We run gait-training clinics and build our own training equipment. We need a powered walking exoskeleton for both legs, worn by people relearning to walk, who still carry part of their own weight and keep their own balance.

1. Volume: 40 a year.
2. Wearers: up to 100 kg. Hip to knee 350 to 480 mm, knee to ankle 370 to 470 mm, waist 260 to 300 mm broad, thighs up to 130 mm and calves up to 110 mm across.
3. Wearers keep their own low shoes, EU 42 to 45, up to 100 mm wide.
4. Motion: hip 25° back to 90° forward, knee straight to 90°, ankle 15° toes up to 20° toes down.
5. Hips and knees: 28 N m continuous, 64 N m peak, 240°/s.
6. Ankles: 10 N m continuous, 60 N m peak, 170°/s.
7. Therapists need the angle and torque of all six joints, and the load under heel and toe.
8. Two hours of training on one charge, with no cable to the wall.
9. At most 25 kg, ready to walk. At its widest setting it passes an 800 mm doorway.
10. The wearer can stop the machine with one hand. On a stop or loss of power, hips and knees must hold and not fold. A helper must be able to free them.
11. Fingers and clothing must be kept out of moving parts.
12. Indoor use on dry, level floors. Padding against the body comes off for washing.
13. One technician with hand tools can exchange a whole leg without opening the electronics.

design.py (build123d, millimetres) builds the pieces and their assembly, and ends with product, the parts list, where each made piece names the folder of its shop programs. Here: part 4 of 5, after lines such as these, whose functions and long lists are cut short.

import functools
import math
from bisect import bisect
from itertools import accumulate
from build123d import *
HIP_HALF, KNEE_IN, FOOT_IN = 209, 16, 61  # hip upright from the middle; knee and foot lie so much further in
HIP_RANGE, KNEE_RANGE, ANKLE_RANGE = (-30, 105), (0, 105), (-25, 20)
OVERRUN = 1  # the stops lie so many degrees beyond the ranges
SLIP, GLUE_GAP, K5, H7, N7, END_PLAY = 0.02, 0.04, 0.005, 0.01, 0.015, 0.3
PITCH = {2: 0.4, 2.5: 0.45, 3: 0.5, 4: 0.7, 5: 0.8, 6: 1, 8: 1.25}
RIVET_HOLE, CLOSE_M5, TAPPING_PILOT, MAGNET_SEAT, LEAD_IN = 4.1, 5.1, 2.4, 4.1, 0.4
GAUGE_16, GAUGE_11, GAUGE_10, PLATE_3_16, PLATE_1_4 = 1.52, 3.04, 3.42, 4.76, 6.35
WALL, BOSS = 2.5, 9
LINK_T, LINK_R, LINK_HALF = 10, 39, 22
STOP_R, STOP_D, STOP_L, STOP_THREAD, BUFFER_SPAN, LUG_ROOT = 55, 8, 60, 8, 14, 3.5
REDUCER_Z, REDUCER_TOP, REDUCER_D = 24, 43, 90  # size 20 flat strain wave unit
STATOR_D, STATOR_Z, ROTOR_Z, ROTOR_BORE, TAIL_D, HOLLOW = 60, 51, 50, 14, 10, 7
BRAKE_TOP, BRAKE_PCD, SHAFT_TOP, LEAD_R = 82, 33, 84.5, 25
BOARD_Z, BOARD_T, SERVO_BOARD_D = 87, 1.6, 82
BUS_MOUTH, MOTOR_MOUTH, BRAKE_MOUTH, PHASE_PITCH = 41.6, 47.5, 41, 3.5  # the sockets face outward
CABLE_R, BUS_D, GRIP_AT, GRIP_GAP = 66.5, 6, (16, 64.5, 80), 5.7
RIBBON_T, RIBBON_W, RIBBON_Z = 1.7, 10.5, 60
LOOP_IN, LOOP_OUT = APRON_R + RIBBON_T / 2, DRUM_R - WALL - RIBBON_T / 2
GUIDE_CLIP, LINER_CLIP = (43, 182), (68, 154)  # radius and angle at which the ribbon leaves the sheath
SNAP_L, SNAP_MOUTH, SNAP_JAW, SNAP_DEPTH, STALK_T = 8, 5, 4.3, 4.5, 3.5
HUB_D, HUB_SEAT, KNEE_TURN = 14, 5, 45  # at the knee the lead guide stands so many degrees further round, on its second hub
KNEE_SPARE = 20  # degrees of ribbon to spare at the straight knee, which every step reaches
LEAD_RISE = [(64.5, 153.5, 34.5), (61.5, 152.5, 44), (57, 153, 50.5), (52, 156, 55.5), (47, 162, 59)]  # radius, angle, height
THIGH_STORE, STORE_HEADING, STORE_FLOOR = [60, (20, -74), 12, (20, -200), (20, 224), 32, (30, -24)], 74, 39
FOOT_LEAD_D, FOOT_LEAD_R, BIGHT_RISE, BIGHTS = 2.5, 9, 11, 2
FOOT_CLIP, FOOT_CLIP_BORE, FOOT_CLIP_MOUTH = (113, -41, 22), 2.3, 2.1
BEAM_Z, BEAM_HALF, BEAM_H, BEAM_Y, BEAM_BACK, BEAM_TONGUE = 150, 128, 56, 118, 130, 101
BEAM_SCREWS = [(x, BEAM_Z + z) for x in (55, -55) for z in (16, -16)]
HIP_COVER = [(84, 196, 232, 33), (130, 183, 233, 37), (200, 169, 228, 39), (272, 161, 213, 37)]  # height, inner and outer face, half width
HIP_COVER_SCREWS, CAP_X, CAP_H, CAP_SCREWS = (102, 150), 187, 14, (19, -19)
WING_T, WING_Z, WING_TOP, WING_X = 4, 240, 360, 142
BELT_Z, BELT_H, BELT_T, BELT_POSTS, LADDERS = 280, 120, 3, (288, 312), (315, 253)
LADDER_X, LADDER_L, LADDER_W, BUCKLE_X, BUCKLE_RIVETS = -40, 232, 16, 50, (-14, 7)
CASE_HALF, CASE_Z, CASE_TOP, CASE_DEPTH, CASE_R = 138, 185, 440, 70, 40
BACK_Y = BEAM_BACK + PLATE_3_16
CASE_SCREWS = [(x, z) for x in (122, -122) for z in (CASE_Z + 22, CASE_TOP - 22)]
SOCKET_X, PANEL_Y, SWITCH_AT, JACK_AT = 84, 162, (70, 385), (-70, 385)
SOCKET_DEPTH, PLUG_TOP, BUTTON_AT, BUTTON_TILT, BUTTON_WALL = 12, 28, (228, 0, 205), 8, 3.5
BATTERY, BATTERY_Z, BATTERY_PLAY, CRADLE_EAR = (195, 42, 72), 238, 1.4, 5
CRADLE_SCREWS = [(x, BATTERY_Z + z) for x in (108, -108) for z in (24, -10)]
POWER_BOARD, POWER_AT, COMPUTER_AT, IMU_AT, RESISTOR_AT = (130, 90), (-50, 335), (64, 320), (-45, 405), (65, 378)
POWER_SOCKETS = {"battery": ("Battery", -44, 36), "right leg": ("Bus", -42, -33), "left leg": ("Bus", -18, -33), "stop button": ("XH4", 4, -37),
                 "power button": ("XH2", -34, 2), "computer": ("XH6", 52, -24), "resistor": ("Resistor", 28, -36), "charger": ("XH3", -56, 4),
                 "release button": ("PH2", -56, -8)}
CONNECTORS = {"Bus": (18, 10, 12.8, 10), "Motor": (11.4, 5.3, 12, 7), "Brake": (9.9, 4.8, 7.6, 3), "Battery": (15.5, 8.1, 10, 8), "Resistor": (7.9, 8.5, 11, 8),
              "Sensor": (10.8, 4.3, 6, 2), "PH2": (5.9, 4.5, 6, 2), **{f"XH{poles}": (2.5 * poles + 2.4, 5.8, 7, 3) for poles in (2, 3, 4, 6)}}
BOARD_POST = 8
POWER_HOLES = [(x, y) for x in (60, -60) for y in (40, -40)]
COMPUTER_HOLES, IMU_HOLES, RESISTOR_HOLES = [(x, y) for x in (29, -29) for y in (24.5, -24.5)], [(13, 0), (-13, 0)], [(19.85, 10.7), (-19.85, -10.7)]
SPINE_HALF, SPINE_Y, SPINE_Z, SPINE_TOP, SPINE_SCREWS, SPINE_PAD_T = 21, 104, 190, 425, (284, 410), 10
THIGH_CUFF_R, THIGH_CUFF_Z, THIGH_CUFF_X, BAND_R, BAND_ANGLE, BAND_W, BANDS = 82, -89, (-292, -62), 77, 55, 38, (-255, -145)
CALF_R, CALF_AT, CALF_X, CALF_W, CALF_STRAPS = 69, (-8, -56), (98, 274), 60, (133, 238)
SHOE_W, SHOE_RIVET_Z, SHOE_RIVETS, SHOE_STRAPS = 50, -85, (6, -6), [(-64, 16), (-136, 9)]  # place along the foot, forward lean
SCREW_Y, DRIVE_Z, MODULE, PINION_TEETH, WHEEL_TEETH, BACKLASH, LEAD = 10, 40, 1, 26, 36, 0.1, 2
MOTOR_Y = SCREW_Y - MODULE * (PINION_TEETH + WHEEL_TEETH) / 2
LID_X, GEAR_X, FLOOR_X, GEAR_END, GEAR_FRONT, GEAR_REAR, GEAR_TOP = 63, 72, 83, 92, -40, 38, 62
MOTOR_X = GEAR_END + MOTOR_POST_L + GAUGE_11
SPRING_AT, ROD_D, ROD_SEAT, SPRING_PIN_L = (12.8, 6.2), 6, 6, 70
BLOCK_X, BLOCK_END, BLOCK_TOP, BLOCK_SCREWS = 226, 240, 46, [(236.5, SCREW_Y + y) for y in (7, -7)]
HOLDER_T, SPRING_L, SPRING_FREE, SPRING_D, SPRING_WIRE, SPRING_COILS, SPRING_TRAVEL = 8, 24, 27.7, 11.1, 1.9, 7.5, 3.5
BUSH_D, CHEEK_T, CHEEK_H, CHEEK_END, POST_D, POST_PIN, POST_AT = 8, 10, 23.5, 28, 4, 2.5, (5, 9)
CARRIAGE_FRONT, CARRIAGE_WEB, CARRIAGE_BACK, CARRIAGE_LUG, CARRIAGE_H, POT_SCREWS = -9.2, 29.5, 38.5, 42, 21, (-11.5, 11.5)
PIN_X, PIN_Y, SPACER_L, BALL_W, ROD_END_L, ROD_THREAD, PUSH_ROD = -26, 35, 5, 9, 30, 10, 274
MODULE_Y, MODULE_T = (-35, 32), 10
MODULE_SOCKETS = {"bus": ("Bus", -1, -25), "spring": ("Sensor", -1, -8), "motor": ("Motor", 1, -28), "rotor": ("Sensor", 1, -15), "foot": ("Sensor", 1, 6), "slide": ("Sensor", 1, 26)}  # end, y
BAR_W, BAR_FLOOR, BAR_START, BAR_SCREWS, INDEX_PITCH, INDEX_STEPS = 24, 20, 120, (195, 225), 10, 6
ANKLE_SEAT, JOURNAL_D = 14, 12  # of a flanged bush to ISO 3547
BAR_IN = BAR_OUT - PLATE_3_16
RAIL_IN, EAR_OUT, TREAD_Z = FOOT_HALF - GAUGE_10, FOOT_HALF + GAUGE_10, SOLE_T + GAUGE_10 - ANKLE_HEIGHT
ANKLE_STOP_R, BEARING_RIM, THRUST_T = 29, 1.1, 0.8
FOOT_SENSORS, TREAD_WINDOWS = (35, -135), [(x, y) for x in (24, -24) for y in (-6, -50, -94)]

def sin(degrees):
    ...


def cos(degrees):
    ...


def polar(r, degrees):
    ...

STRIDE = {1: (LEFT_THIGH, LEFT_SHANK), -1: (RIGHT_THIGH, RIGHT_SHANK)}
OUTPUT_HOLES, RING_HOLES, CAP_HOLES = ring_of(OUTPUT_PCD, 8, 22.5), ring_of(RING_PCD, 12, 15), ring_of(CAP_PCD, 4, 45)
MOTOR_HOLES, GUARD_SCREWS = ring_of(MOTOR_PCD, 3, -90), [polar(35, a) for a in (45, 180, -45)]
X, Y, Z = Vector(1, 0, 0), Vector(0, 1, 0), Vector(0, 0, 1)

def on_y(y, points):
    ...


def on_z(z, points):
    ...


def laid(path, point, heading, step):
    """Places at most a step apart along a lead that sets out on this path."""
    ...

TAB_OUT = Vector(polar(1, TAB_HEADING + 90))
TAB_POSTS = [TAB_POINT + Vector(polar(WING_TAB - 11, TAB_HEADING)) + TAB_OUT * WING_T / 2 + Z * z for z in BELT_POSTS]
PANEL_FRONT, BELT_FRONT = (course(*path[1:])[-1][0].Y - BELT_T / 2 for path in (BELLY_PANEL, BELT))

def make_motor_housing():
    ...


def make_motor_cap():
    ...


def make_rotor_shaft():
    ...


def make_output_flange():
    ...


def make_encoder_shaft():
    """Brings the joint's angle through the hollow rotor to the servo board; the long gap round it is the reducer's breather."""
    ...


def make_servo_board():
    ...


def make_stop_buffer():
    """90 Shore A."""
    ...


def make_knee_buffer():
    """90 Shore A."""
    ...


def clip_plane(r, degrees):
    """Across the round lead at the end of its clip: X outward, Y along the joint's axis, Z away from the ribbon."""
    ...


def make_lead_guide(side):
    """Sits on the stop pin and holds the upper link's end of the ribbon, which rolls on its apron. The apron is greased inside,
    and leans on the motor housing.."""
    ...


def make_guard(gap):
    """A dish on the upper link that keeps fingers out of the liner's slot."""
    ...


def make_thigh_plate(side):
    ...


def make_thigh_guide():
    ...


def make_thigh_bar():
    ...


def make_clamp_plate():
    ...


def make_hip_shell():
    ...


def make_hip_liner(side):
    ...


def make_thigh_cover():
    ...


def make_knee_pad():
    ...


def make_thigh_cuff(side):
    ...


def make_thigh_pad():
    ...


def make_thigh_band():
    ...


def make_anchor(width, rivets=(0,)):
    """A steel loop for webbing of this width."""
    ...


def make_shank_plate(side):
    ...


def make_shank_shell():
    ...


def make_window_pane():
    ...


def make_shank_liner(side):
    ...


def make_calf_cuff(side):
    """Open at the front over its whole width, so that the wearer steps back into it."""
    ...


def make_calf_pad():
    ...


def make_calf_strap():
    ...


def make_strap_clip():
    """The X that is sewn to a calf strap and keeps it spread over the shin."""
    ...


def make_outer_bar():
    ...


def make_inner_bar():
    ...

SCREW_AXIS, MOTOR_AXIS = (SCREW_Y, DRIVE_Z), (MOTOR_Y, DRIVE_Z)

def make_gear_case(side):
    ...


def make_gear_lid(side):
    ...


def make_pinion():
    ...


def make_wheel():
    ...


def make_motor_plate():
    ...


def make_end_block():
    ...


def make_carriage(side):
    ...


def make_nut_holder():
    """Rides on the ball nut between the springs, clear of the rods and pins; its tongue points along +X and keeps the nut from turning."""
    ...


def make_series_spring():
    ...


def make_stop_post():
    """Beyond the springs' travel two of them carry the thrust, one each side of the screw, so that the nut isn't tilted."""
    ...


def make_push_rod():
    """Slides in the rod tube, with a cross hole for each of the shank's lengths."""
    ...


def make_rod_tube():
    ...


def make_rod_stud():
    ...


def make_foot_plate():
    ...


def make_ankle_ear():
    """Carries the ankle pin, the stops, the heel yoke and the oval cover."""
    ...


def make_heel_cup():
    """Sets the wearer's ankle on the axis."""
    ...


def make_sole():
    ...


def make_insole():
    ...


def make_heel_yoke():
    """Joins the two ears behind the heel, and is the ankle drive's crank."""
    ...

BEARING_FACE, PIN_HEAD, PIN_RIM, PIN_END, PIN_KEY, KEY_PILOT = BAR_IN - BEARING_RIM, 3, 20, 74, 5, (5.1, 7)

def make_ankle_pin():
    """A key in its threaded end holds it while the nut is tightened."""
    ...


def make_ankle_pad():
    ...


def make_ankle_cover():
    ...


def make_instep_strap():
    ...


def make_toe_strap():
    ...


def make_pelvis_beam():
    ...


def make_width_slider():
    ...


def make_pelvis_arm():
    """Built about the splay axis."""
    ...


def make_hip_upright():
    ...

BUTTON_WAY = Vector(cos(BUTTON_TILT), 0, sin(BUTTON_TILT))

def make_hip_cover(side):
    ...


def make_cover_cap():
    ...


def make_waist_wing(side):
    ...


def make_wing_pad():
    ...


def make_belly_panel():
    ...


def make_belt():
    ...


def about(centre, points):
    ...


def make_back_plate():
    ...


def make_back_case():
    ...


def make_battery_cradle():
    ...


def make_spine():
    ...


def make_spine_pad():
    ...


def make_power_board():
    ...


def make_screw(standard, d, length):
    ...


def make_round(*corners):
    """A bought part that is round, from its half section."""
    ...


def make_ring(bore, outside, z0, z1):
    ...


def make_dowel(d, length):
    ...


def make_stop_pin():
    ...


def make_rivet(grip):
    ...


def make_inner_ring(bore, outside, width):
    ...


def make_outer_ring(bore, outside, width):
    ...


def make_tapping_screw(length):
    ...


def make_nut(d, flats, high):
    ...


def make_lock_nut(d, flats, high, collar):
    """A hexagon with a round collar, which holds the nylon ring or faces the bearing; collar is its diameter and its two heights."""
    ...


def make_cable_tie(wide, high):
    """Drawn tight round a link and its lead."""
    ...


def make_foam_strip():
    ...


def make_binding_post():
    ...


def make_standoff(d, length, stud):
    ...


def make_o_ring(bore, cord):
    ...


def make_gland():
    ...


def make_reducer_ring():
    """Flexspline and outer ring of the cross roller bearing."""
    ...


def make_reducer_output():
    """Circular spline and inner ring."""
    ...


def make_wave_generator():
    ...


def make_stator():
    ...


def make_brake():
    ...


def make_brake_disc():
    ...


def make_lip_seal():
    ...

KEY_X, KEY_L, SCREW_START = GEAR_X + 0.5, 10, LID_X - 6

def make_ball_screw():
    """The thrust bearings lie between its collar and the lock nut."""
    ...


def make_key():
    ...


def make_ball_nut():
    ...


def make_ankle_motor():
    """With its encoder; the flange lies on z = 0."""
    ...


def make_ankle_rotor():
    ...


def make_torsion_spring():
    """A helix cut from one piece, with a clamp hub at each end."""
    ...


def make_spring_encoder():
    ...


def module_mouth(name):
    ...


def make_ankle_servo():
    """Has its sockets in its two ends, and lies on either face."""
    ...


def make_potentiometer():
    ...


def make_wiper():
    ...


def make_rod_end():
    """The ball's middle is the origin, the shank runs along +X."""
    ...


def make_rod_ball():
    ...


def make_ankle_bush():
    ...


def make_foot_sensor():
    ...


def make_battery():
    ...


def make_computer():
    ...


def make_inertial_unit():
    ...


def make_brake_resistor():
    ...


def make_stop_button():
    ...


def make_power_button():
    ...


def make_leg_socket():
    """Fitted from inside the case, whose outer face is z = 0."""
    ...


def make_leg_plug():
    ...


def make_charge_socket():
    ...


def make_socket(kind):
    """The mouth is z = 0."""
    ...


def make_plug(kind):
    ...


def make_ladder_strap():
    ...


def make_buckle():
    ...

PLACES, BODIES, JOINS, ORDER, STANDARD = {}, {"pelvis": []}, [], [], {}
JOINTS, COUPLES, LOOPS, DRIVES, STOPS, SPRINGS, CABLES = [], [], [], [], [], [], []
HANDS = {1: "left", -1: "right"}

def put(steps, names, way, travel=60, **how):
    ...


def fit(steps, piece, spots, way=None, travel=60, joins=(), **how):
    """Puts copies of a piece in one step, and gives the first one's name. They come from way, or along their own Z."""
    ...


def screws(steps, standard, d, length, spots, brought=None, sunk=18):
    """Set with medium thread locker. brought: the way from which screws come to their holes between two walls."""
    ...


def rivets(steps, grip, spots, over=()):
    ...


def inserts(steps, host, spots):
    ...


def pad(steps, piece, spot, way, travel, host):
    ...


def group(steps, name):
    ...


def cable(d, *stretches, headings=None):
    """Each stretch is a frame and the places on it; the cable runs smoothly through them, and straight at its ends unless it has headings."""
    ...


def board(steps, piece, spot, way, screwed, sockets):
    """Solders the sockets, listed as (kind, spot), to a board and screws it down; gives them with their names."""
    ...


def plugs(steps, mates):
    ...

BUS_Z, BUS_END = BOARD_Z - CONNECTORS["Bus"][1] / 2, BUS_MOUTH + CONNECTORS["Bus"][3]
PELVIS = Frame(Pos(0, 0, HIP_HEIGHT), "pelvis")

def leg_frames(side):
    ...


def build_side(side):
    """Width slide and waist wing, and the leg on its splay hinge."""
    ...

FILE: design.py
def rolling_loop(upper, lower, angle, swing, most, *before, turn=0):
    """A bus lead that ends in a drum. After the stretches before, it comes up through the liner's slot at this angle on the upper link, to the
    lead guide. Only the ribbon between the two clips flexes: it lies on the guide's apron, turns outward and runs back along the drum's wall.
    swing is the joint's turn as it stands, most the greatest that the ribbon allows."""
    at = lambda r, degrees, z=RIBBON_Z: Vector(*polar(r, degrees), z)
    steps = lambda a, b: [a + (b - a) * k / count for count in [math.ceil(abs(b - a) / 18)] for k in range(1, count + 1)]
    mouth, (end_r, end), bight = GUIDE_CLIP[1] + turn, LINER_CLIP, (LOOP_OUT - LOOP_IN) / 2
    first, second = clip_plane(GUIDE_CLIP[0], mouth), clip_plane(*LINER_CLIP)
    apex = mouth + most - (most - swing) * LOOP_IN / (LOOP_IN + LOOP_OUT)
    cable(BUS_D, *before, (upper, at(64, angle, 19), *[at(r, a + turn, z) for r, a, z in LEAD_RISE], first.offset(SNAP_L).origin, first.origin))
    inner = [(at(LOOP_IN, a), a + 90) for a in (mouth, *steps(mouth, apex - swing))]
    outer = [(at(LOOP_IN + bight, apex) - at(bight, apex - a, 0), apex + 90 - a) for a in range(30, 181, 30)]
    outer += [*((at(LOOP_OUT, a), a - 90) for a in steps(apex, end + 30)), (second.origin, end - 90)]
    runs = ((upper, inner), (lower, outer))
    cable(RIBBON_T, *[(frame, *(p for p, a in run)) for frame, run in runs], headings=[frame.way(at(1, a, 0)) for frame, run in runs for p, a in run])
    cable(BUS_D, (lower, second.origin, second.offset(SNAP_L).origin, at(69, 138, 62.5), at(68.5, 128, 69.5), at(67, 116, 77.5), *reversed(bus_tail(1))))


def bus_tail(way):
    """From a servo board's bus plug to the cord grip, where the sheath begins."""
    x, y, z = GRIP_AT
    return [(0, way * BUS_END, BUS_Z), (0, way * (BUS_END + 0.5), BUS_Z), (-4.6 * way, way * (y - 2.8), BUS_Z - 0.5), (-x * way, way * y, z)]


def module_lead(name, aside=0):
    """Where a lead leaves its plug on the ankle servo."""
    mouth, out = module_mouth(name), CONNECTORS[MODULE_SOCKETS[name][0]][3]
    return [mouth.origin + mouth.z_dir * (out + k) + Vector(0, aside, GEAR_TOP + MODULE_T / 2) for k in (0, 0.5)]


def wire_leg(side):
    """Three finished leads, each with its plugs, are chained from the back case to hip, knee and ankle. As far as the hip cover's gland
    the first lies in a sleeve of 10."""
    slider, bracket, upright, thigh, bar, shank, ankle, foot, carriage = leg_frames(side)
    (thigh_angle, shank_angle), cap = STRIDE[side], HIP_COVER[-1][0] + CAP_H
    cable(10, (slider.on("pelvis"), (SOCKET_X, PANEL_Y, CASE_TOP + PLUG_TOP), (SOCKET_X, PANEL_Y, CASE_TOP + PLUG_TOP + 1), (98, 146, 506), (134, 102, 500)),
          (bracket, (170, 42, 430), (CAP_X - 2, 6, 360), (CAP_X, 0, cap + 26), (CAP_X, 0, cap - 8)))
    rolling_loop(upright, thigh, 157, thigh_angle, HIP_RANGE[1] + OVERRUN,
                 (bracket, (CAP_X, 0, cap - 8), (CAP_X, 0, cap - 24), (200, 13, 222), (214, 25.5, 180), (214, 25.5, 130), (212.5, 25.5, 95)), (upright, (-77, 25.5, 3.2), (-64, 25.5, 7.5)))
    if side > 0:
        cable(3, (bracket, (CAP_X - 2, -3, cap - 8), (CAP_X - 3, -4, cap - 24), (181, -3, 218), (186, 0, 203.5), *[Vector(BUTTON_AT) - BUTTON_WAY * k for k in (31, 30)]))
    out = [*bus_tail(-1), (27.5, -58.5, 77.5), (35, -48, 73.5), (39.5, -36, 69.5)]
    bights = laid(THIGH_STORE, out[-1][:2], STORE_HEADING, 8)  # for the thigh's length
    stored = [(*p, out[-1][2] - (out[-1][2] - STORE_FLOOR) * k / len(bights)) for k, p in enumerate(bights, 1)]
    rolling_loop(bar, shank, 198, shank_angle - thigh_angle, KNEE_SPARE - KNEE_RANGE[0],
                 (thigh, *out, *stored[1:-1], (135, -21.5, 32), (148, -21.5, 17)),
                 (bar, (-178, -21.5, 25), (-150, -21, 23), (-125, -21, 22.5), (-108, -20.5, 20), (-93, -19.5, 9), (-78.5, -18, 3.2), (-66.6, -17.5, 7.5)), turn=KNEE_TURN)
    cable(BUS_D, (shank, *bus_tail(-1), (27.5, -58.5, 77.5), (33.5, -48, 73), (36, -36, 69), (42.5, -28, 67), *reversed(module_lead("bus"))))
    for k in (-1, 0, 1):
        y = MOTOR_Y + 1.6 * k
        cable(1.5, (shank, *module_lead("motor", PHASE_PITCH * k), (125, y - 4, 63), (160, y, 57.5), (MOTOR_X + 61, y, 56.5), (MOTOR_X + 67, y, 50.5), (MOTOR_X + 67, y, 49.4)))
    end = MOTOR_X + 78
    cable(2.5, (shank, *module_lead("rotor"), (125, -15, 62.5), (end - 10, -15, 55), (end + 1, -15, 54.5), (end + 9, -18, 47.3), (end + 1, *MOTOR_AXIS), (end, *MOTOR_AXIS)))
    cable(1.5, (shank, *module_lead("spring"), (54.5, -10, 62), (55, -17, 56), (56, MOTOR_Y, DRIVE_Z + 9), (56, MOTOR_Y, DRIVE_Z + 8)))
    cable(1.5, (shank, *module_lead("slide"), (125, 21, 58), (160, 19, 55)), (carriage, (16, 19, 54), (23, 25, 54), (18, 32, 53.5), (9, CARRIAGE_BACK + 0.5, 52.6), (2, CARRIAGE_BACK + 2.5, 46), (2, CARRIAGE_BACK + 2.5, DRIVE_Z + 4)))
    under, low, (start, aside, high) = BAR_FLOOR - PLATE_3_16 - 1.8, BAR_IN - FOOT_IN - 1.8, module_lead("foot")[1]
    r, (clip, front, floor) = FOOT_LEAD_R, FOOT_CLIP
    crossing = [(start + r * sin(a), aside - r * (1 - cos(a)), high - a / 45) for a in (45, 90)] + [(clip - r, -17, 61.5), (clip - r, -31, 58), (clip - r, -38.5, 54), (clip - r, front, 46)]
    bight = [(r, 90), BIGHT_RISE, (r, -180), BIGHT_RISE, (r, 90)]  # for the shank's length; the motor parts them from the carriage
    waves = [(x, front, z) for x, z in laid([r, (r, 90), SNAP_L, *bight * BIGHTS], (clip - r, floor + 2 * r), -90, 5)]
    cable(FOOT_LEAD_D, (shank, *module_lead("foot"), *crossing, *waves, (206, -37, 24), (222, -25.5, 28), (239, -14, 28.3), (249, -9, 25.8), (259, -8, 25.5),
                (274, -13.5, 22), (288, -14.5, 14.5), (304, -9, under - 0.8), (317, -7, under - 1), (335, -7, 2.4), (352, -7, low), (370, -7, low)),
          (ankle, (-22, -7.1, BAR_IN - 3.5), (-9, -7.1, BAR_IN - 5.2), (-5, -7.1, BAR_IN - 5.4)))
    edge = RAIL_IN - 5.3
    for way, sensor in zip((1, -1), FOOT_SENSORS):
        along = [(edge, y, TREAD_Z + 3) for y in (-115, -50)] * (way < 0)
        cable(1.5, (foot, (edge - 2, sensor, TREAD_Z + 1), (edge - 1, sensor - 4 * way, TREAD_Z + 1.5), *along, (edge, 22 * way, -86), (edge - 3, 6 * way, -62), (edge - 2, 15 * way, -46)),
              (ankle, (24, 7 * way, BAR_IN - 4.5), (8, 6.5 * way, BAR_IN - 5.5), (4, 6 * way, BAR_IN - 6)))


def power_mouth(name):
    kind, x, y = POWER_SOCKETS[name]
    return Vector(POWER_AT[0] + x, BACK_Y + BOARD_POST + BOARD_T + CONNECTORS[kind][2], POWER_AT[1] - y)


def wire_back():
    """The leads inside the case."""
    def lead(name):
        return [power_mouth(name) + Y * (CONNECTORS[POWER_SOCKETS[name][0]][3] + k) for k in (0, 1)]

    def rising(name, way, radius):
        """A lead that leaves its plug and bends over toward way."""
        start, top = lead(name)
        return [start, top, top + Y * radius * sin(45) + way * radius * (1 - cos(45)), top + (Y + way) * radius]

    rear, top = BACK_Y + CASE_DEPTH, CASE_TOP - SOCKET_DEPTH
    cable(5, (PELVIS, *rising("battery", X, 17), (-62, 174, 292), (-52, 162, 281), (-50, 158, BATTERY_Z + 37), (-49.8, 157.5, BATTERY_Z + 36)))
    cable(BUS_D, (PELVIS, *rising("right leg", Z, 18), (-89, 176, 406), (-SOCKET_X, PANEL_Y + 4, top - 1), (-SOCKET_X, PANEL_Y + 4, top)))
    cable(BUS_D, (PELVIS, *rising("left leg", X, 19), (0, 186, 374), (40, 170, 398), (70, PANEL_Y, 408), (SOCKET_X, PANEL_Y, top - 1), (SOCKET_X, PANEL_Y, top)))
    cable(3, (PELVIS, *rising("stop button", X, 12), (0, 167, 378), (40, 159, 400), (70, PANEL_Y - 5, 409), (SOCKET_X, PANEL_Y - 5, top - 1), (SOCKET_X, PANEL_Y - 5, top)))
    cable(2.5, (PELVIS, *rising("release button", X, 16), (-50, 172, 349), (-24, 175, 376), (-8, 168, 396), (0, PANEL_Y, CASE_TOP - 28), (0, PANEL_Y, CASE_TOP - 26)))
    x, z = SWITCH_AT
    cable(2.5, (PELVIS, *rising("power button", X, 18), (0, 172, 342), (50, 164, 368), (x - 8, 163, z - 3), (x, rear - 29, z), (x, rear - 26, z)))
    x, z = JACK_AT
    cable(2.5, (PELVIS, *rising("charger", Z, 19), (-104, 172, 372), (-86, 168, 388), (x - 4, 174, z), (x, rear - 16, z), (x, rear - 13, z)))
    header = BACK_Y + BOARD_POST + 14
    cable(3, (PELVIS, *rising("computer", X, 13), (38, 169, 345), (50, 166, 333), (54, header + 2, 330), (54, header, 330)))
    x, z = IMU_AT
    cable(2.5, (PELVIS, (x + 9, BACK_Y + 6, z), (x + 16, BACK_Y + 6, z), (14, 146, 398), (26, 160, 374), (44, 176, 352), (64, 172, 336), (68, header + 2, 330), (68, header, 330)))
    x, z = RESISTOR_AT
    start, top = lead("resistor")
    for way, over in ((-1, [(14, 160, z), (22, 146, z)]), (1, [(40, 166, z - 14), (98, 158, z - 10), (109, 148, z - 4)])):
        end = Vector(x + 33 * way, BACK_Y + 9, z)
        cable(2, (PELVIS, *(p - X * 2 * way for p in (start, top, top + Vector(8, 8, -2 * way))), *over, end + X * 2 * way, end))

def build_back():
    rear = lambda points, y=BACK_Y: PELVIS.all(on_y(y, points), Y)
    fit(ORDER, "Pelvis beam", PELVIS.home)
    fit(ORDER, "Back plate", PELVIS.home, Y)
    screws(ORDER, "ISO7380", 5, 16, rear(BEAM_SCREWS))
    spine = fit(ORDER, "Spine", PELVIS.home, -Y)
    fit(ORDER, "Tapping screw", rear([(0, z) for z in SPINE_SCREWS]))
    pad(ORDER, "Spine pad", PELVIS.home, -Y, 60, spine)
    fit(ORDER, "Battery", PELVIS.home, Y)
    steps = group(ORDER, "battery cradle")
    cradle = fit(steps, "Battery cradle", PELVIS.home)
    fit(steps, "Foam strip", PELVIS.all([(0, BACK_Y + BATTERY[1] + BATTERY_PLAY, BATTERY_Z + z) for z in (30, -30)], -Y), joins=[(cradle, "glue")])
    put(ORDER, ["@battery cradle"], Y)
    screws(ORDER, "ISO7380", 3, 8, rear(CRADLE_SCREWS, BACK_Y + CRADLE_EAR))
    under = BACK_Y + BOARD_POST
    fit(ORDER, "Standoff M3x8", rear(about(POWER_AT, POWER_HOLES)))
    sockets = [(kind, PELVIS.at(power_mouth(name), Y)) for name, (kind, x, y) in POWER_SOCKETS.items()]
    plugs(ORDER, board(ORDER, "Power board", rear([POWER_AT], under)[0], Y, rear(about(POWER_AT, POWER_HOLES), under + BOARD_T), sockets))
    fit(ORDER, "Standoff M2.5x8", rear(about(COMPUTER_AT, COMPUTER_HOLES)))
    fit(ORDER, "Computer", rear([COMPUTER_AT], under))
    screws(ORDER, "ISO4762", 2.5, 6, rear(about(COMPUTER_AT, COMPUTER_HOLES), under + BOARD_T))
    for piece, centre, points in (("Inertial unit", IMU_AT, IMU_HOLES), ("Brake resistor", RESISTOR_AT, RESISTOR_HOLES)):
        fit(ORDER, piece, rear([centre]))
        screws(ORDER, "ISO7380", 3, 6, rear(about(centre, points), BACK_Y + 3))
    wire_back()
    steps = group(ORDER, "back case")
    case = fit(steps, "Back case", PELVIS.home)
    inserts(steps, case, PELVIS.all(on_y(BACK_Y, CASE_SCREWS), -Y))
    for x in (SOCKET_X, -SOCKET_X):
        fit(steps, "Leg socket", PELVIS.at((x, PANEL_Y, CASE_TOP)), -Z, 20)
        fit(steps, "Leg socket nut", PELVIS.at((x, PANEL_Y, CASE_TOP)), travel=15)
    fit(steps, "Release button", PELVIS.at((0, PANEL_Y, CASE_TOP)))
    fit(steps, "Panel nut", PELVIS.at((0, PANEL_Y, CASE_TOP - WALL), -Z))
    for piece, nut, at in (("Power button", "Panel nut", SWITCH_AT), ("Charge socket", "Socket nut", JACK_AT)):
        fit(steps, piece, rear([at], BACK_Y + CASE_DEPTH))
        fit(steps, nut, PELVIS.all(on_y(BACK_Y + CASE_DEPTH - WALL, [at]), -Y))
    put(ORDER, ["@back case"], Y, 90)
    screws(ORDER, "ISO7380", 3, 10, PELVIS.all(on_y(BEAM_BACK, CASE_SCREWS), -Y))


def build_belt():
    left, right = (leg_frames(side)[0] for side in HANDS)
    for frame, piece in ((left, "Belt"), (right, "Belly panel")):
        fit(ORDER, piece, frame.home, Z, 130)
        fit(ORDER, "Binding post", frame.all([p - TAB_OUT * (WING_T + BELT_T) for p in TAB_POSTS], TAB_OUT), frame.way(-TAB_OUT), 12)
        screws(ORDER, "ISO7380", 3, 6, frame.all(TAB_POSTS, TAB_OUT))
    for z in LADDERS:
        fit(ORDER, "Buckle", left.at((BUCKLE_X, BELT_FRONT, z), -Y))
        rivets(ORDER, 2 * BELT_T, left.all([(BUCKLE_X + x, BELT_FRONT - BELT_T, z) for x in BUCKLE_RIVETS], -Y))
        fit(ORDER, "Ladder strap", PELVIS.on(right.body).at((LADDER_X, PANEL_FRONT, z), -Y), -X, 170)
        rivets(ORDER, 2 * BELT_T, [PELVIS.on(right.body).at((LADDER_X, PANEL_FRONT - BELT_T, z), -Y)])


def build():
    build_back()
    for side in HANDS:
        build_side(side)
        wire_leg(side)
    build_belt()


def placed(piece, shape):
    return [place * shape for place in PLACES[piece]]


def made(piece, material, finish, **more):
    return {piece: {"folder": piece.lower().replace(" ", "_"), "material": material, "finish": finish, **more}}


def unit(name, finish, grams, **more):
    return {"bought": name, "finish": finish, "grams": grams, **more}


def threads(d, points, run, male=False, pitch=None):
    return [{"male": male, "d": d, "pitch": pitch or PITCH[d], "from": list(p), "to": list(Vector(p) + run)} for p in points]


def standoff(d, length, stud, grams):
    return unit(f"hex standoff M{d} x {length}, male and female", "brass", grams, threads=threads(d, [(0, 0, 0)], -Z * stud, True) + threads(d, [(0, 0, length)], -Z * 6))


def gait(left, right, seconds):
    move = {}
    for side, (thigh, shank, toes) in ((1, left), (-1, right)):
        (thigh_now, shank_now), hand = STRIDE[side], HANDS[side]
        move |= {hand + " hip": thigh - thigh_now, hand + " knee": thigh - shank - thigh_now + shank_now, hand + " ankle": toes - shank + shank_now}
    return {"move": {joint: round(angle, 1) for joint, angle in move.items()}, "seconds": seconds}


MOTOR = "frameless brushless motor 60 x 8, 36 V, 0.3 N m rated, 0.9 N m peak, 7730 rpm, with thermistor"
REDUCER = "strain wave reducer size 20, 160:1, flat hat type with cross roller bearing, 28 N m rated, 64 N m peak"
BRAKE = "spring-applied brake 39 mm, 0.32 N m, 36 V 4 W"
ANKLE_MOTOR = "brushless motor 22 mm, four poles, 36 V 120 W, 0.055 N m rated, with encoder and thermistor"
BALL_SCREW = "ball screw 8 x 2 with machined ends and M14 x 1 nut"
ENCODER, ROD_END = "incremental encoder 16 mm, 1024 lines, 5 V", "rod end ISO 12240-4 K, bore 6, female M6"
THRUST, SLIDE_POT = "angular contact ball bearing 706, 6 x 17 x 6", "linear potentiometer 10 k, 10 mm"
STOP = "emergency stop button 16 mm, two normally closed contacts"
ROD_M6 = threads(6, [(0, 0, ROD_END_L - ROD_THREAD)], Z * (ROD_THREAD + 3), True)
LEAD_LEG, TRAIL_LEG, STANCE, LIFT, SWING, HIGH_STEP = (*STRIDE[1], 0), (*STRIDE[-1], 0), (15, -18, 0), (8, -52, -62), (42, -22, -12), (82, -14, -8)

if __name__ == "__main__":
    build()
    assembly = Compound(children=[
        *placed("Pelvis beam", make_pelvis_beam()),  # Pelvis beam
        *placed("Width slider", make_width_slider()),  # Width slider
        *placed("Pelvis arm", make_pelvis_arm()),  # Pelvis arm
        *placed("Hip upright", make_hip_upright()),  # Hip upright
        *placed("Clamp plate", make_clamp_plate()),  # Clamp plate
        *placed("Back plate", make_back_plate()),  # Back plate
        *placed("Back case", make_back_case()),  # Back case
        *placed("Battery cradle", make_battery_cradle()),  # Battery cradle
        *placed("Spine", make_spine()),  # Spine
        *placed("Spine pad", make_spine_pad()),  # Spine pad
        *placed("Power board", make_power_board()),  # Power board
        *placed("Waist wing left", make_waist_wing(1)),  # Waist wing left
        *placed("Waist wing right", make_waist_wing(-1)),  # Waist wing right
        *placed("Wing pad", make_wing_pad()),  # Wing pad
        *placed("Belly panel", make_belly_panel()),  # Belly panel
        *placed("Belt", make_belt()),  # Belt
        *placed("Hip cover left", make_hip_cover(1)),  # Hip cover left
        *placed("Hip cover right", make_hip_cover(-1)),  # Hip cover right
        *placed("Cover cap", make_cover_cap()),  # Cover cap
        *placed("Motor housing", make_motor_housing()),  # Motor housing
        *placed("Motor cap", make_motor_cap()),  # Motor cap
        *placed("Rotor shaft", make_rotor_shaft()),  # Rotor shaft
        *placed("Output flange", make_output_flange()),  # Output flange
        *placed("Encoder shaft", make_encoder_shaft()),  # Encoder shaft
        *placed("Servo board", make_servo_board()),  # Servo board
        *placed("Stop buffer", make_stop_buffer()),  # Stop buffer
        *placed("Knee buffer", make_knee_buffer()),  # Knee buffer
        *placed("Lead guide left", make_lead_guide(1)),  # Lead guide left
        *placed("Lead guide right", make_lead_guide(-1)),  # Lead guide right
        *placed("Thigh plate left", make_thigh_plate(1)),  # Thigh plate left
        *placed("Thigh plate right", make_thigh_plate(-1)),  # Thigh plate right
        *placed("Thigh guide", make_thigh_guide()),  # Thigh guide
        *placed("Thigh bar", make_thigh_bar()),  # Thigh bar
        *placed("Hip shell", make_hip_shell()),  # Hip shell
        *placed("Hip liner left", make_hip_liner(1)),  # Hip liner left
        *placed("Hip liner right", make_hip_liner(-1)),  # Hip liner right
        *placed("Thigh cover", make_thigh_cover()),  # Thigh cover
        *placed("Hip guard", make_guard(LINK_HALF + 7)),  # Hip guard
        *placed("Knee guard", make_guard(LINK_R + 0.5)),  # Knee guard
        *placed("Knee pad", make_knee_pad()),  # Knee pad
        *placed("Thigh cuff left", make_thigh_cuff(1)),  # Thigh cuff left
        *placed("Thigh cuff right", make_thigh_cuff(-1)),  # Thigh cuff right
        *placed("Thigh pad", make_thigh_pad()),  # Thigh pad
        *placed("Thigh band", make_thigh_band()),  # Thigh band
        *placed("Band anchor", make_anchor(BAND_W)),  # Band anchor
        *placed("Shank plate left", make_shank_plate(1)),  # Shank plate left
        *placed("Shank plate right", make_shank_plate(-1)),  # Shank plate right
        *placed("Shank shell", make_shank_shell()),  # Shank shell
        *placed("Window pane", make_window_pane()),  # Window pane
        *placed("Shank liner left", make_shank_liner(1)),  # Shank liner left
        *placed("Shank liner right", make_shank_liner(-1)),  # Shank liner right
        *placed("Calf cuff left", make_calf_cuff(1)),  # Calf cuff left
        *placed("Calf cuff right", make_calf_cuff(-1)),  # Calf cuff right
        *placed("Calf pad", make_calf_pad()),  # Calf pad
        *placed("Calf strap", make_calf_strap()),  # Calf strap
        *placed("Strap clip", make_strap_clip()),  # Strap clip
        *placed("Calf anchor", make_anchor(CALF_W)),  # Calf anchor
        *placed("Gear case left", make_gear_case(1)),  # Gear case left
        *placed("Gear case right", make_gear_case(-1)),  # Gear case right
        *placed("Gear lid left", make_gear_lid(1)),  # Gear lid left
        *placed("Gear lid right", make_gear_lid(-1)),  # Gear lid right
        *placed("Pinion", make_pinion()),  # Pinion
        *placed("Wheel", make_wheel()),  # Wheel
        *placed("Motor plate", make_motor_plate()),  # Motor plate
        *placed("End block", make_end_block()),  # End block
        *placed("Carriage left", make_carriage(1)),  # Carriage left
        *placed("Carriage right", make_carriage(-1)),  # Carriage right
        *placed("Nut holder", make_nut_holder()),  # Nut holder
        *placed("Series spring", make_series_spring()),  # Series spring
        *placed("Stop post", make_stop_post()),  # Stop post
        *placed("Push rod", make_push_rod()),  # Push rod
        *placed("Rod tube", make_rod_tube()),  # Rod tube
        *placed("Rod stud", make_rod_stud()),  # Rod stud
        *placed("Outer bar", make_outer_bar()),  # Outer bar
        *placed("Inner bar", make_inner_bar()),  # Inner bar
        *placed("Ankle pin", make_ankle_pin()),  # Ankle pin
        *placed("Ankle pad", make_ankle_pad()),  # Ankle pad
        *placed("Ankle cover", make_ankle_cover()),  # Ankle cover
        *placed("Foot plate", make_foot_plate()),  # Foot plate
        *placed("Ankle ear", make_ankle_ear()),  # Ankle ear
        *placed("Sole", make_sole()),  # Sole
        *placed("Insole", make_insole()),  # Insole
        *placed("Heel yoke", make_heel_yoke()),  # Heel yoke
        *placed("Heel cup", make_heel_cup()),  # Heel cup
        *placed("Instep strap", make_instep_strap()),  # Instep strap
        *placed("Toe strap", make_toe_strap()),  # Toe strap
        *placed("Shoe anchor", make_anchor(SHOE_W, SHOE_RIVETS)),  # Shoe anchor
        *placed("Stator", make_stator()),  # Stator
        *placed("Rotor", make_ring(ROTOR_BORE, 35, ROTOR_Z, ROTOR_Z + 10)),  # Rotor
        *placed("Reducer ring", make_reducer_ring()),  # Reducer ring
        *placed("Reducer output", make_reducer_output()),  # Reducer output
        *placed("Wave generator", make_wave_generator()),  # Wave generator
        *placed("Brake", make_brake()),  # Brake
        *placed("Brake disc", make_brake_disc()),  # Brake disc
        *placed("Encoder ring", make_ring(TAIL_D, 26, SHAFT_TOP - 2, SHAFT_TOP)),  # Encoder ring
        *placed("Magnet", make_dowel(4, 2)),  # Magnet
        *placed("O ring", make_o_ring(72, 1.5)),  # O ring
        *placed("Lead bush", make_round((6, -5), (7 - GLUE_GAP, -5), (7 - GLUE_GAP, 0), (8.6, 0), (8.6, 0.8), (6, 0.8))),  # Lead bush
        *placed("Lip seal", make_lip_seal()),  # Lip seal
        *placed("Ball screw", make_ball_screw()),  # Ball screw
        *placed("Ball nut", make_ball_nut()),  # Ball nut
        *placed("Key", make_key()),  # Key
        *placed("Screw locknut", make_lock_nut(6, 12, (0.5, 5), (9.5, 0, 0.5))),  # Screw locknut
        *placed("Guide rod", make_dowel(ROD_D, BLOCK_X - GEAR_END + 2 * ROD_SEAT)),  # Guide rod
        *placed("Carriage pin", make_dowel(ROD_D, SPRING_PIN_L)),  # Carriage pin
        *placed("Bush", make_round((ROD_D + 0.05, -CHEEK_T), (BUSH_D + 0.03, -CHEEK_T, LEAD_IN), (BUSH_D + 0.03, 0, LEAD_IN), (ROD_D + 0.05, 0))),  # Bush
        *placed("Ankle bush", make_ankle_bush()),  # Ankle bush
        *placed("Thrust washer", make_ring(JOURNAL_D + 0.1, PIN_RIM, 0, THRUST_T)),  # Thrust washer
        *placed("Ankle motor", make_ankle_motor()),  # Ankle motor
        *placed("Ankle rotor", make_ankle_rotor()),  # Ankle rotor
        *placed("Torsion spring", make_torsion_spring()),  # Torsion spring
        *placed("Spring encoder", make_spring_encoder()),  # Spring encoder
        *placed("Spring encoder disc", make_ring(5 + GLUE_GAP, 11, 1, 7)),  # Spring encoder disc
        *placed("Ankle servo", make_ankle_servo()),  # Ankle servo
        *placed("Potentiometer", make_potentiometer()),  # Potentiometer
        *placed("Wiper", make_wiper()),  # Wiper
        *placed("Rod end", make_rod_end()),  # Rod end
        *placed("Rod ball", make_rod_ball()),  # Rod ball
        *placed("Rod spacer", make_round((6.1, 0), (9, 0), (13, 2.5), (13, SPACER_L), (6.1, SPACER_L))),  # Rod spacer
        *placed("Rod nut", make_nut(6, 10, 3)),  # Rod nut
        *placed("Hip lead tie", make_cable_tie(18, LINK_T)),  # Hip lead tie
        *placed("Ankle lead tie", make_cable_tie(BAR_W, 8.2)),  # Ankle lead tie
        *placed("Foam strip", make_foam_strip()),  # Foam strip
        *placed("Binding post", make_binding_post()),  # Binding post
        *placed("Ankle encoder", make_ring(0, 16, 0, 3)),  # Ankle encoder
        *placed("Foot sensor", make_foot_sensor()),  # Foot sensor
        *placed("Battery", make_battery()),  # Battery
        *placed("Computer", make_computer()),  # Computer
        *placed("Inertial unit", make_inertial_unit()),  # Inertial unit
        *placed("Brake resistor", make_brake_resistor()),  # Brake resistor
        *placed("Stop button", make_stop_button()),  # Stop button
        *placed("Gland nut", make_nut(16, 22, 5)),  # Gland nut
        *placed("Panel nut", make_nut(16, 19, 3)),  # Panel nut
        *placed("Power button", make_power_button()),  # Power button
        *placed("Release button", make_power_button()),  # Release button
        *placed("Charge socket", make_charge_socket()),  # Charge socket
        *placed("Socket nut", make_nut(8, 13, 4)),  # Socket nut
        *placed("Gland", make_gland()),  # Gland
        *placed("Leg socket", make_leg_socket()),  # Leg socket
        *placed("Leg socket nut", make_nut(20, 24, 3)),  # Leg socket nut
        *placed("Leg plug", make_leg_plug()),  # Leg plug
        *placed("Ladder strap", make_ladder_strap()),  # Ladder strap
        *placed("Buckle", make_buckle()),  # Buckle
        *placed("Bearing 6802 outer", make_outer_ring(15, 24, 5)),  # Bearing 6802 outer
        *placed("Bearing 6802 inner", make_inner_ring(15, 24, 5)),  # Bearing 6802 inner
        *placed("Bearing 6801 outer", make_outer_ring(12, 21, 5)),  # Bearing 6801 outer
        *placed("Bearing 6801 inner", make_inner_ring(12, 21, 5)),  # Bearing 6801 inner
        *placed("Bearing 685 outer", make_outer_ring(5, 11, 5)),  # Bearing 685 outer
        *placed("Bearing 685 inner", make_inner_ring(5, 11, 5)),  # Bearing 685 inner
        *placed("Bearing 684 outer", make_outer_ring(4, 9, 4)),  # Bearing 684 outer
        *placed("Bearing 684 inner", make_inner_ring(4, 9, 4)),  # Bearing 684 inner
        *placed("Bearing 706 outer", make_ring(11.8, 17, 0, 6)),  # Bearing 706 outer
        *placed("Bearing 706 inner", make_ring(6, 11.2, 0, 6)),  # Bearing 706 inner
        *placed("Standoff M3x20", make_standoff(3, 20, 10)),  # Standoff M3x20
        *placed("Standoff M3x25", make_standoff(3, 25, 5)),  # Standoff M3x25
        *placed("Standoff M3x8", make_standoff(3, 8, 3)),  # Standoff M3x8
        *placed("Standoff M2.5x8", make_standoff(2.5, 8, 3)),  # Standoff M2.5x8
        *placed("Dowel 3x14", make_dowel(3, 14)),  # Dowel 3x14
        *placed("Dowel 4x16", make_dowel(4, 16)),  # Dowel 4x16
        *placed("Dowel 4x20", make_dowel(4, 20)),  # Dowel 4x20
        *placed("Dowel 8x20", make_dowel(8, 20)),  # Dowel 8x20
        *placed("Stop pin", make_stop_pin()),  # Stop pin
        *placed("Insert M3", make_ring(3, 4, -4, 0)),  # Insert M3
        *placed("Washer M8", make_ring(8.4, 16, 0, 1.6)),  # Washer M8
        *placed("Strap washer", make_ring(3.2, 9, 0, 0.8)),  # Strap washer
        *placed("Stop nut", make_lock_nut(5, 8, (0, 4.7), (7.2, 4.7, 6.2))),  # Stop nut
        *placed("Cross nut", make_lock_nut(4, 7, (0, 3.2), (6.6, 3.2, 5))),  # Cross nut
        *placed("Ankle nut", make_nut(10, 16, 5)),  # Ankle nut
        *placed("Tapping screw", make_tapping_screw(13)),  # Tapping screw
        *placed("Lead guide screw, thread lock", make_screw("ISO7380", 5, 12)),  # Lead guide screw, thread lock
        *placed("Bus socket", make_socket("Bus")),  # Bus socket
        *placed("Bus plug", make_plug("Bus")),  # Bus plug
        *placed("Motor socket", make_socket("Motor")),  # Motor socket
        *placed("Motor plug", make_plug("Motor")),  # Motor plug
        *placed("Brake socket", make_socket("Brake")),  # Brake socket
        *placed("Brake plug", make_plug("Brake")),  # Brake plug
        *placed("Sensor plug", make_plug("Sensor")),  # Sensor plug
        *placed("Battery socket", make_socket("Battery")),  # Battery socket
        *placed("Battery plug", make_plug("Battery")),  # Battery plug
        *placed("Resistor socket", make_socket("Resistor")),  # Resistor socket
        *placed("Resistor plug", make_plug("Resistor")),  # Resistor plug
        *placed("PH2 socket", make_socket("PH2")),  # PH2 socket
        *placed("PH2 plug", make_plug("PH2")),  # PH2 plug
        *placed("XH2 socket", make_socket("XH2")),  # XH2 socket
        *placed("XH2 plug", make_plug("XH2")),  # XH2 plug
        *placed("XH3 socket", make_socket("XH3")),  # XH3 socket
        *placed("XH3 plug", make_plug("XH3")),  # XH3 plug
        *placed("XH4 socket", make_socket("XH4")),  # XH4 socket
        *placed("XH4 plug", make_plug("XH4")),  # XH4 plug
        *placed("XH6 socket", make_socket("XH6")),  # XH6 socket
        *placed("XH6 plug", make_plug("XH6")),  # XH6 plug
        *placed("Rivet 4x5", make_rivet(GAUGE_16 + GAUGE_10)),  # Rivet 4x5
        *placed("Rivet 4x6", make_rivet(6)),  # Rivet 4x6
        *placed("Rivet 4x7", make_rivet(7)),  # Rivet 4x7
        *placed("Rivet 4x9", make_rivet(9)),  # Rivet 4x9
        *placed("Button screw M3x10", make_screw("ISO7380", 3, 10)),  # Button screw M3x10
        *placed("Button screw M3x12", make_screw("ISO7380", 3, 12)),  # Button screw M3x12
        *placed("Button screw M3x16", make_screw("ISO7380", 3, 16)),  # Button screw M3x16
        *placed("Button screw M3x6", make_screw("ISO7380", 3, 6)),  # Button screw M3x6
        *placed("Button screw M3x8", make_screw("ISO7380", 3, 8)),  # Button screw M3x8
        *placed("Button screw M4x16", make_screw("ISO7380", 4, 16)),  # Button screw M4x16
        *placed("Button screw M5x10", make_screw("ISO7380", 5, 10)),  # Button screw M5x10
        *placed("Button screw M5x12", make_screw("ISO7380", 5, 12)),  # Button screw M5x12
        *placed("Button screw M5x16", make_screw("ISO7380", 5, 16)),  # Button screw M5x16
        *placed("Button screw M6x25", make_screw("ISO7380", 6, 25)),  # Button screw M6x25
        *placed("Cap screw M2.5x16", make_screw("ISO4762", 2.5, 16)),  # Cap screw M2.5x16
        *placed("Cap screw M2.5x6", make_screw("ISO4762", 2.5, 6)),  # Cap screw M2.5x6
        *placed("Cap screw M2x6", make_screw("ISO4762", 2, 6)),  # Cap screw M2x6
        *placed("Cap screw M2x8", make_screw("ISO4762", 2, 8)),  # Cap screw M2x8
        *placed("Cap screw M3x10", make_screw("ISO4762", 3, 10)),  # Cap screw M3x10
        *placed("Cap screw M3x16", make_screw("ISO4762", 3, 16)),  # Cap screw M3x16
        *placed("Cap screw M3x25", make_screw("ISO4762", 3, 25)),  # Cap screw M3x25
        *placed("Cap screw M3x30", make_screw("ISO4762", 3, 30)),  # Cap screw M3x30
        *placed("Cap screw M3x8", make_screw("ISO4762", 3, 8)),  # Cap screw M3x8
        *placed("Cap screw M4x12", make_screw("ISO4762", 4, 12)),  # Cap screw M4x12
        *placed("Cap screw M4x25", make_screw("ISO4762", 4, 25)),  # Cap screw M4x25
        *placed("Cap screw M5x12", make_screw("ISO4762", 5, 12)),  # Cap screw M5x12
        *placed("Cap screw M5x20", make_screw("ISO4762", 5, 20)),  # Cap screw M5x20
        *placed("Cap screw M8x25", make_screw("ISO4762", 8, 25)),  # Cap screw M8x25
        *placed("Countersunk screw M4x12", make_screw("ISO10642", 4, 12)),  # Countersunk screw M4x12
        *placed("Countersunk screw M6x20", make_screw("ISO10642", 6, 20)),  # Countersunk screw M6x20
    ])
    product = {
        "name": "Powered lower-limb walking exoskeleton",
        "yearly": 40,
        "pieces": {
            **made("Pelvis beam", "aluminium 7075-T6", "black anodised"),
            **made("Width slider", "aluminium 7075-T6", "black anodised"),
            **made("Pelvis arm", "aluminium 7075-T6", "black anodised"),
            **made("Hip upright", "aluminium 7075-T6", "black anodised"),
            **made("Clamp plate", "aluminium 7075-T6", "black anodised"),
            **made("Back plate", "aluminium 5052-H32", "black anodised"),
            **made("Back case", "PA12", "white paint"),
            **made("Battery cradle", "PA12", "black plastic"),
            **made("Spine", "PA12", "black plastic"),
            **made("Spine pad", "foam", "black foam"),
            **made("Power board", "FR4", "green plastic"),
            **made("Waist wing left", "PA12", "white paint"),
            **made("Waist wing right", "PA12", "white paint"),
            **made("Wing pad", "foam", "black foam"),
            **made("Belly panel", "PP", "#4a5258 plastic"),
            **made("Belt", "fabric", "black fabric"),
            **made("Hip cover left", "PA12", "white paint"),
            **made("Hip cover right", "PA12", "white paint"),
            **made("Cover cap", "PA12", "black plastic"),
            **made("Motor housing", "aluminium 6061-T6", "aluminium"),
            **made("Motor cap", "aluminium 6061-T6", "aluminium"),
            **made("Rotor shaft", "alloy steel 42CrMo4", "blackened steel"),
            **made("Output flange", "aluminium 7075-T6", "aluminium"),
            **made("Encoder shaft", "brass C360", "brass"),
            **made("Servo board", "FR4", "green plastic"),
            **made("Stop buffer", "rubber NBR", "black rubber"),
            **made("Knee buffer", "rubber NBR", "black rubber"),
            **made("Lead guide left", "PA12", "black plastic"),
            **made("Lead guide right", "PA12", "black plastic"),
            **made("Thigh plate left", "aluminium 7075-T6", "black anodised"),
            **made("Thigh plate right", "aluminium 7075-T6", "black anodised"),
            **made("Thigh guide", "aluminium 7075-T6", "black anodised"),
            **made("Thigh bar", "aluminium 7075-T6", "black anodised"),
            **made("Hip shell", "PA12", "white paint"),
            **made("Hip liner left", "PA12", "black plastic"),
            **made("Hip liner right", "PA12", "black plastic"),
            **made("Thigh cover", "PA12", "white paint"),
            **made("Hip guard", "PA12", "black plastic"),
            **made("Knee guard", "PA12", "black plastic"),
            **made("Knee pad", "PA12", "#4f8c8a paint"),
            **made("Thigh cuff left", "PA12", "black plastic"),
            **made("Thigh cuff right", "PA12", "black plastic"),
            **made("Thigh pad", "foam", "black foam"),
            **made("Thigh band", "fabric", "black fabric"),
            **made("Band anchor", "stainless steel 304", "stainless steel"),
            **made("Shank plate left", "aluminium 7075-T6", "black anodised"),
            **made("Shank plate right", "aluminium 7075-T6", "black anodised"),
            **made("Shank shell", "PA12", "white paint"),
            **made("Window pane", "acrylic", "#24262a plastic"),
            **made("Shank liner left", "PA12", "black plastic"),
            **made("Shank liner right", "PA12", "black plastic"),
            **made("Calf cuff left", "PA12", "black plastic"),
            **made("Calf cuff right", "PA12", "black plastic"),
            **made("Calf pad", "foam", "black foam"),
            **made("Calf strap", "fabric", "black fabric"),
            **made("Strap clip", "PA12", "#707274 plastic"),
            **made("Calf anchor", "stainless steel 304", "stainless steel"),
            **made("Gear case left", "aluminium 6061-T6", "aluminium"),
            **made("Gear case right", "aluminium 6061-T6", "aluminium"),
            **made("Gear lid left", "aluminium 6061-T6", "aluminium"),
            **made("Gear lid right", "aluminium 6061-T6", "aluminium"),
            **made("Pinion", "alloy steel 42CrMo4", "blackened steel"),
            **made("Wheel", "acetal (POM)", "white plastic"),
            **made("Motor plate", "aluminium 5052-H32", "aluminium"),
            **made("End block", "aluminium 6061-T6", "aluminium"),
            **made("Carriage left", "aluminium 7075-T6", "aluminium"),
            **made("Carriage right", "aluminium 7075-T6", "aluminium"),
            **made("Nut holder", "aluminium 7075-T6", "aluminium"),
            **made("Series spring", "spring steel", "steel"),
            **made("Stop post", "brass C360", "brass"),
            **made("Push rod", "stainless steel 303", "stainless steel", threads=ROD_M6),
            **made("Rod tube", "stainless steel 304", "stainless steel"),
            **made("Rod stud", "stainless steel 304", "stainless steel", threads=ROD_M6),
            **made("Outer bar", "alloy steel 42CrMo4", "#4b4d4a paint"),
            **made("Inner bar", "aluminium 7075-T6", "#4b4d4a paint"),
            **made("Ankle pin", "stainless steel 303", "stainless steel", threads=threads(10, [(0, 0, EAR_OUT - 1)], Z * (PIN_END - EAR_OUT + 1), True, 1)),
            **made("Ankle pad", "PA12", "black plastic"),
            **made("Ankle cover", "PA12", "white paint"),
            **made("Foot plate", "aluminium 5052-H32", "black anodised"),
            **made("Ankle ear", "aluminium 7075-T6", "black anodised"),
            **made("Sole", "rubber NR", "black rubber"),
            **made("Insole", "rubber EPDM", "black rubber"),
            **made("Heel yoke", "aluminium 6061-T6", "aluminium"),
            **made("Heel cup", "PP", "black plastic"),
            **made("Instep strap", "fabric", "black fabric"),
            **made("Toe strap", "fabric", "black fabric"),
            **made("Shoe anchor", "stainless steel 304", "stainless steel"),
            "Stator": unit(MOTOR, "copper", 105),
            "Rotor": unit(MOTOR, "steel", 45),
            "Reducer ring": unit(REDUCER, "steel", 300),
            "Reducer output": unit(REDUCER, "steel", 165, threads=threads(4, on_z(REDUCER_Z, OUTPUT_HOLES), Z * 8)),
            "Wave generator": unit(REDUCER, "steel", 55),
            "Brake": unit(BRAKE, "blackened steel", 72),
            "Brake disc": unit(BRAKE, "steel", 8),
            "Encoder ring": unit("magnetic encoder ring 26 x 10, 10 pole pairs", "dark grey plastic", 4),
            "Magnet": unit("diametrically magnetised disc magnet 4 x 2", "chrome", 0.2),
            "O ring": {"bought": "ORING 72x1.5", "material": "rubber NBR"},
            "Lead bush": unit("nylon cable bushing for a 7 mm hole", "white plastic", 0.1, material="PA6"),
            "Lip seal": unit("rotary shaft seal 68 x 76 x 4", "black rubber", 5, material="rubber NBR"),
            "Ball screw": unit(BALL_SCREW, "steel", 56, threads=threads(6, [(0, 0, LID_X)], Z * (SCREW_START - LID_X), True, 0.75)),
            "Ball nut": unit(BALL_SCREW, "steel", 24, threads=threads(14, [(0, 0, HOLDER_T / 2)], -Z * HOLDER_T, True, 1)),
            "Key": unit("parallel key DIN 6885 2 x 2 x 10", "steel", 0.3),
            "Screw locknut": unit("bearing lock nut M6 x 0.75 with locking screw", "blackened steel", 4, threads=threads(6, [(0, 0, 0)], Z * 5, pitch=0.75)),
            "Guide rod": unit("through-hardened ground pin 6 h6 x 146, 100Cr6, 60 HRC", "steel", 33),
            "Carriage pin": unit("hardened dowel pin ISO 8734 6 m6 x 70", "steel", 15),
            "Bush": unit("steel-backed PTFE bush ISO 3547, 6 x 8 x 10", "steel", 1.7),
            "Ankle bush": unit("flanged polymer plain bearing 12 x 14 x 5, 80 MPa", "dark grey plastic", 0.5),
            "Thrust washer": unit("polymer thrust washer 12 x 20 x 0.8", "dark grey plastic", 0.3),
            "Ankle motor": unit(ANKLE_MOTOR, "steel", 150, threads=threads(2, on_z(0, MOTOR_HOLES), Z * 4.5)),
            "Ankle rotor": unit(ANKLE_MOTOR, "steel", 40),
            "Torsion spring": unit("machined torsion spring coupling 0.6 N m/rad with clamp hubs, bores 5 and 4", "aluminium", 9),
            "Spring encoder": unit(ENCODER, "black plastic", 6),
            "Spring encoder disc": unit(ENCODER, "aluminium", 1),
            "Ankle servo": unit("servo drive module 60 V 20 A, CANopen, with encoder and analogue inputs", "black plastic", 28),
            "Potentiometer": unit(SLIDE_POT, "blue plastic", 1.8),
            "Wiper": unit(SLIDE_POT, "white plastic", 0.2),

            "Rod end": unit(ROD_END, "steel", 17, threads=threads(6, [(ROD_END_L, 0, 0)], -X * (ROD_THREAD + 2))),
            "Rod ball": unit(ROD_END, "steel", 5),
            "Rod spacer": unit("conical rod end spacer 6 x 13 x 5", "steel", 3),
            "Rod nut": {"bought": "ISO4035 M6"},
            "Hip lead tie": unit("cable tie 2.5 x 100", "black plastic", 0.2, material="PA6"),
            "Ankle lead tie": unit("cable tie 2.5 x 100", "black plastic", 0.2, material="PA6"),
            "Foam strip": unit("self-adhesive foam strip 180 x 8 x 2", "black foam", 0.3, material="foam"),
            "Binding post": unit("binding post 4 x 6.5, M3", "steel", 1, threads=threads(3, [(0, 0, 6.5)], -Z * 6.5)),
            "Ankle encoder": unit("absolute magnetic angle sensor module 14 bit, 5 V, 16 mm, with two analogue inputs", "green plastic", 2),
            "Foot sensor": unit("force sensing film 18 mm", "dark grey plastic", 0.5),
            "Battery": unit("lithium-ion battery pack 36 V 7 Ah, 40 A peak, with protection circuit and thermistor", "blue plastic", 1150),
            "Computer": unit("single-board computer 5 V 10 W with radio and CAN", "green plastic", 75),
            "Inertial unit": unit("inertial measurement unit 5 V, serial", "orange plastic", 12),
            "Brake resistor": unit("braking resistor 10 ohm 50 W, aluminium housed", "gold", 30),
            "Stop button": unit(STOP, "red plastic", 22, threads=threads(16, [(0, 0, 0)], -Z * 10, True, 1)),
            "Gland nut": unit("gland lock nut M16 x 1.5", "black plastic", 1, threads=threads(16, [(0, 0, 0)], Z * 5, pitch=1.5)),
            "Panel nut": unit("panel nut M16 x 1", "black plastic", 1, threads=threads(16, [(0, 0, 0)], Z * 3, pitch=1)),
            "Power button": unit("latching push button switch 16 mm, 48 V 3 A", "stainless steel", 14, threads=threads(16, [(0, 0, 0)], -Z * 10, True, 1)),
            "Release button": unit("momentary push button switch 16 mm, 48 V 3 A", "stainless steel", 14, threads=threads(16, [(0, 0, 0)], -Z * 10, True, 1)),
            "Charge socket": {"bought": "JACK 5.5x2.1"},
            "Socket nut": {"bought": "ISO4035 M8x1"},
            "Gland": {"bought": "GLAND M16", "finish": "black plastic"},
            "Leg socket": unit("circular panel socket M20, four 13 A and eight 3 A contacts", "black plastic", 12, threads=threads(20, [(0, 0, 11)], -Z * 12, True, 1)),
            "Leg socket nut": unit("panel nut M20 x 1", "black plastic", 1, threads=threads(20, [(0, 0, 0)], Z * 3, pitch=1)),
            "Leg plug": unit("circular plug with M20 ring and cord grip, four 13 A and eight 3 A contacts", "black plastic", 18, threads=threads(20, [(0, 0, 4)], Z * 7, pitch=1)),
            "Ladder strap": unit("ladder strap 16 x 232", "#33343f plastic", 12, material="PA6"),
            "Buckle": unit("ratchet buckle for 16 mm ladder strap", "#38345a plastic", 14, material="acetal (POM)"),
            "Bearing 6802 outer": {"bought": "BEARING 6802"},
            "Bearing 6802 inner": {"bought": "BEARING 6802"},
            "Bearing 6801 outer": {"bought": "BEARING 6801"},
            "Bearing 6801 inner": {"bought": "BEARING 6801"},
            "Bearing 685 outer": {"bought": "BEARING 685"},
            "Bearing 685 inner": {"bought": "BEARING 685"},
            "Bearing 684 outer": {"bought": "BEARING 684"},
            "Bearing 684 inner": {"bought": "BEARING 684"},
            "Bearing 706 outer": unit(THRUST, "steel", 4),
            "Bearing 706 inner": unit(THRUST, "steel", 2),
            "Standoff M3x20": standoff(3, 20, 10, 4),
            "Standoff M3x25": standoff(3, 25, 5, 5),
            "Standoff M3x8": standoff(3, 8, 3, 2),
            "Standoff M2.5x8": standoff(2.5, 8, 3, 1),
            "Dowel 3x14": {"bought": "ISO2338 3x14"},
            "Dowel 4x16": {"bought": "ISO2338 4x16"},
            "Dowel 4x20": {"bought": "ISO2338 4x20"},
            "Dowel 8x20": {"bought": "ISO2338 8x20"},
            "Stop pin": unit("hardened dowel pin ISO 8735 8 m6 x 60, tapped M5", "steel", 22, threads=threads(5, [(0, 0, STOP_L)], -Z * STOP_THREAD)),
            "Insert M3": {"bought": "INSERT M3x4"},
            "Washer M8": {"bought": "ISO7089 M8"},
            "Strap washer": unit("large washer ISO 7093 M3", "steel", 0.3),
            "Stop nut": {"bought": "ISO7040 M5"},
            "Cross nut": {"bought": "ISO10511 M4"},
            "Ankle nut": {"bought": "ISO4035 M10x1"},
            "Tapping screw": {"bought": "TAPPING 2.9x13"},
            "Lead guide screw, thread lock": {"bought": "ISO7380 M5x12"},
            "Bus socket": unit("Mini-Fit Jr board connector, eight poles of 13 A, two for each rail", "white plastic", 5),
            "Bus plug": unit("Mini-Fit Jr plug, eight poles of 13 A, two for each rail", "white plastic", 4),
            "Motor socket": unit("MR30 board connector, three poles, 30 A peak", "yellow plastic", 2),
            "Motor plug": unit("MR30 plug, three poles, 30 A peak", "yellow plastic", 2),
            "Brake socket": unit("JST PH board connector, four poles", "white plastic", 0.3),
            "Brake plug": unit("JST PH plug, four poles", "white plastic", 0.3),
            "Sensor plug": unit("JST GH plug, six poles", "white plastic", 0.1),
            "Battery socket": unit("XT60 board connector", "yellow plastic", 4),
            "Battery plug": unit("XT60 plug", "yellow plastic", 4),
            "Resistor socket": unit("JST VH board connector, two poles", "white plastic", 1),
            "Resistor plug": unit("JST VH plug, two poles", "white plastic", 1),
            "PH2 socket": unit("JST PH board connector, two poles", "white plastic", 0.15),
            "PH2 plug": unit("JST PH plug, two poles", "white plastic", 0.15),
            "XH2 socket": unit("JST XH board connector, two poles", "white plastic", 0.2),
            "XH2 plug": unit("JST XH plug, two poles", "white plastic", 0.2),
            "XH3 socket": unit("JST XH board connector, three poles", "white plastic", 0.25),
            "XH3 plug": unit("JST XH plug, three poles", "white plastic", 0.25),
            "XH4 socket": unit("JST XH board connector, four poles", "white plastic", 0.3),
            "XH4 plug": unit("JST XH plug, four poles", "white plastic", 0.3),
            "XH6 socket": unit("JST XH board connector, six poles", "white plastic", 0.5),
            "XH6 plug": unit("JST XH plug, six poles", "white plastic", 0.5),
            "Rivet 4x5": {"bought": "RIVET 4x5"},
            "Rivet 4x6": {"bought": "RIVET 4x6"},
            "Rivet 4x7": {"bought": "RIVET 4x7"},
            "Rivet 4x9": {"bought": "RIVET 4x9"},
            **{name: {"bought": size} for name, size in STANDARD.items()},
        },
        "bodies": BODIES, "joins": JOINS, "joints": JOINTS, "stops": STOPS, "loops": LOOPS, "couples": COUPLES, "springs": SPRINGS, "drives": DRIVES,
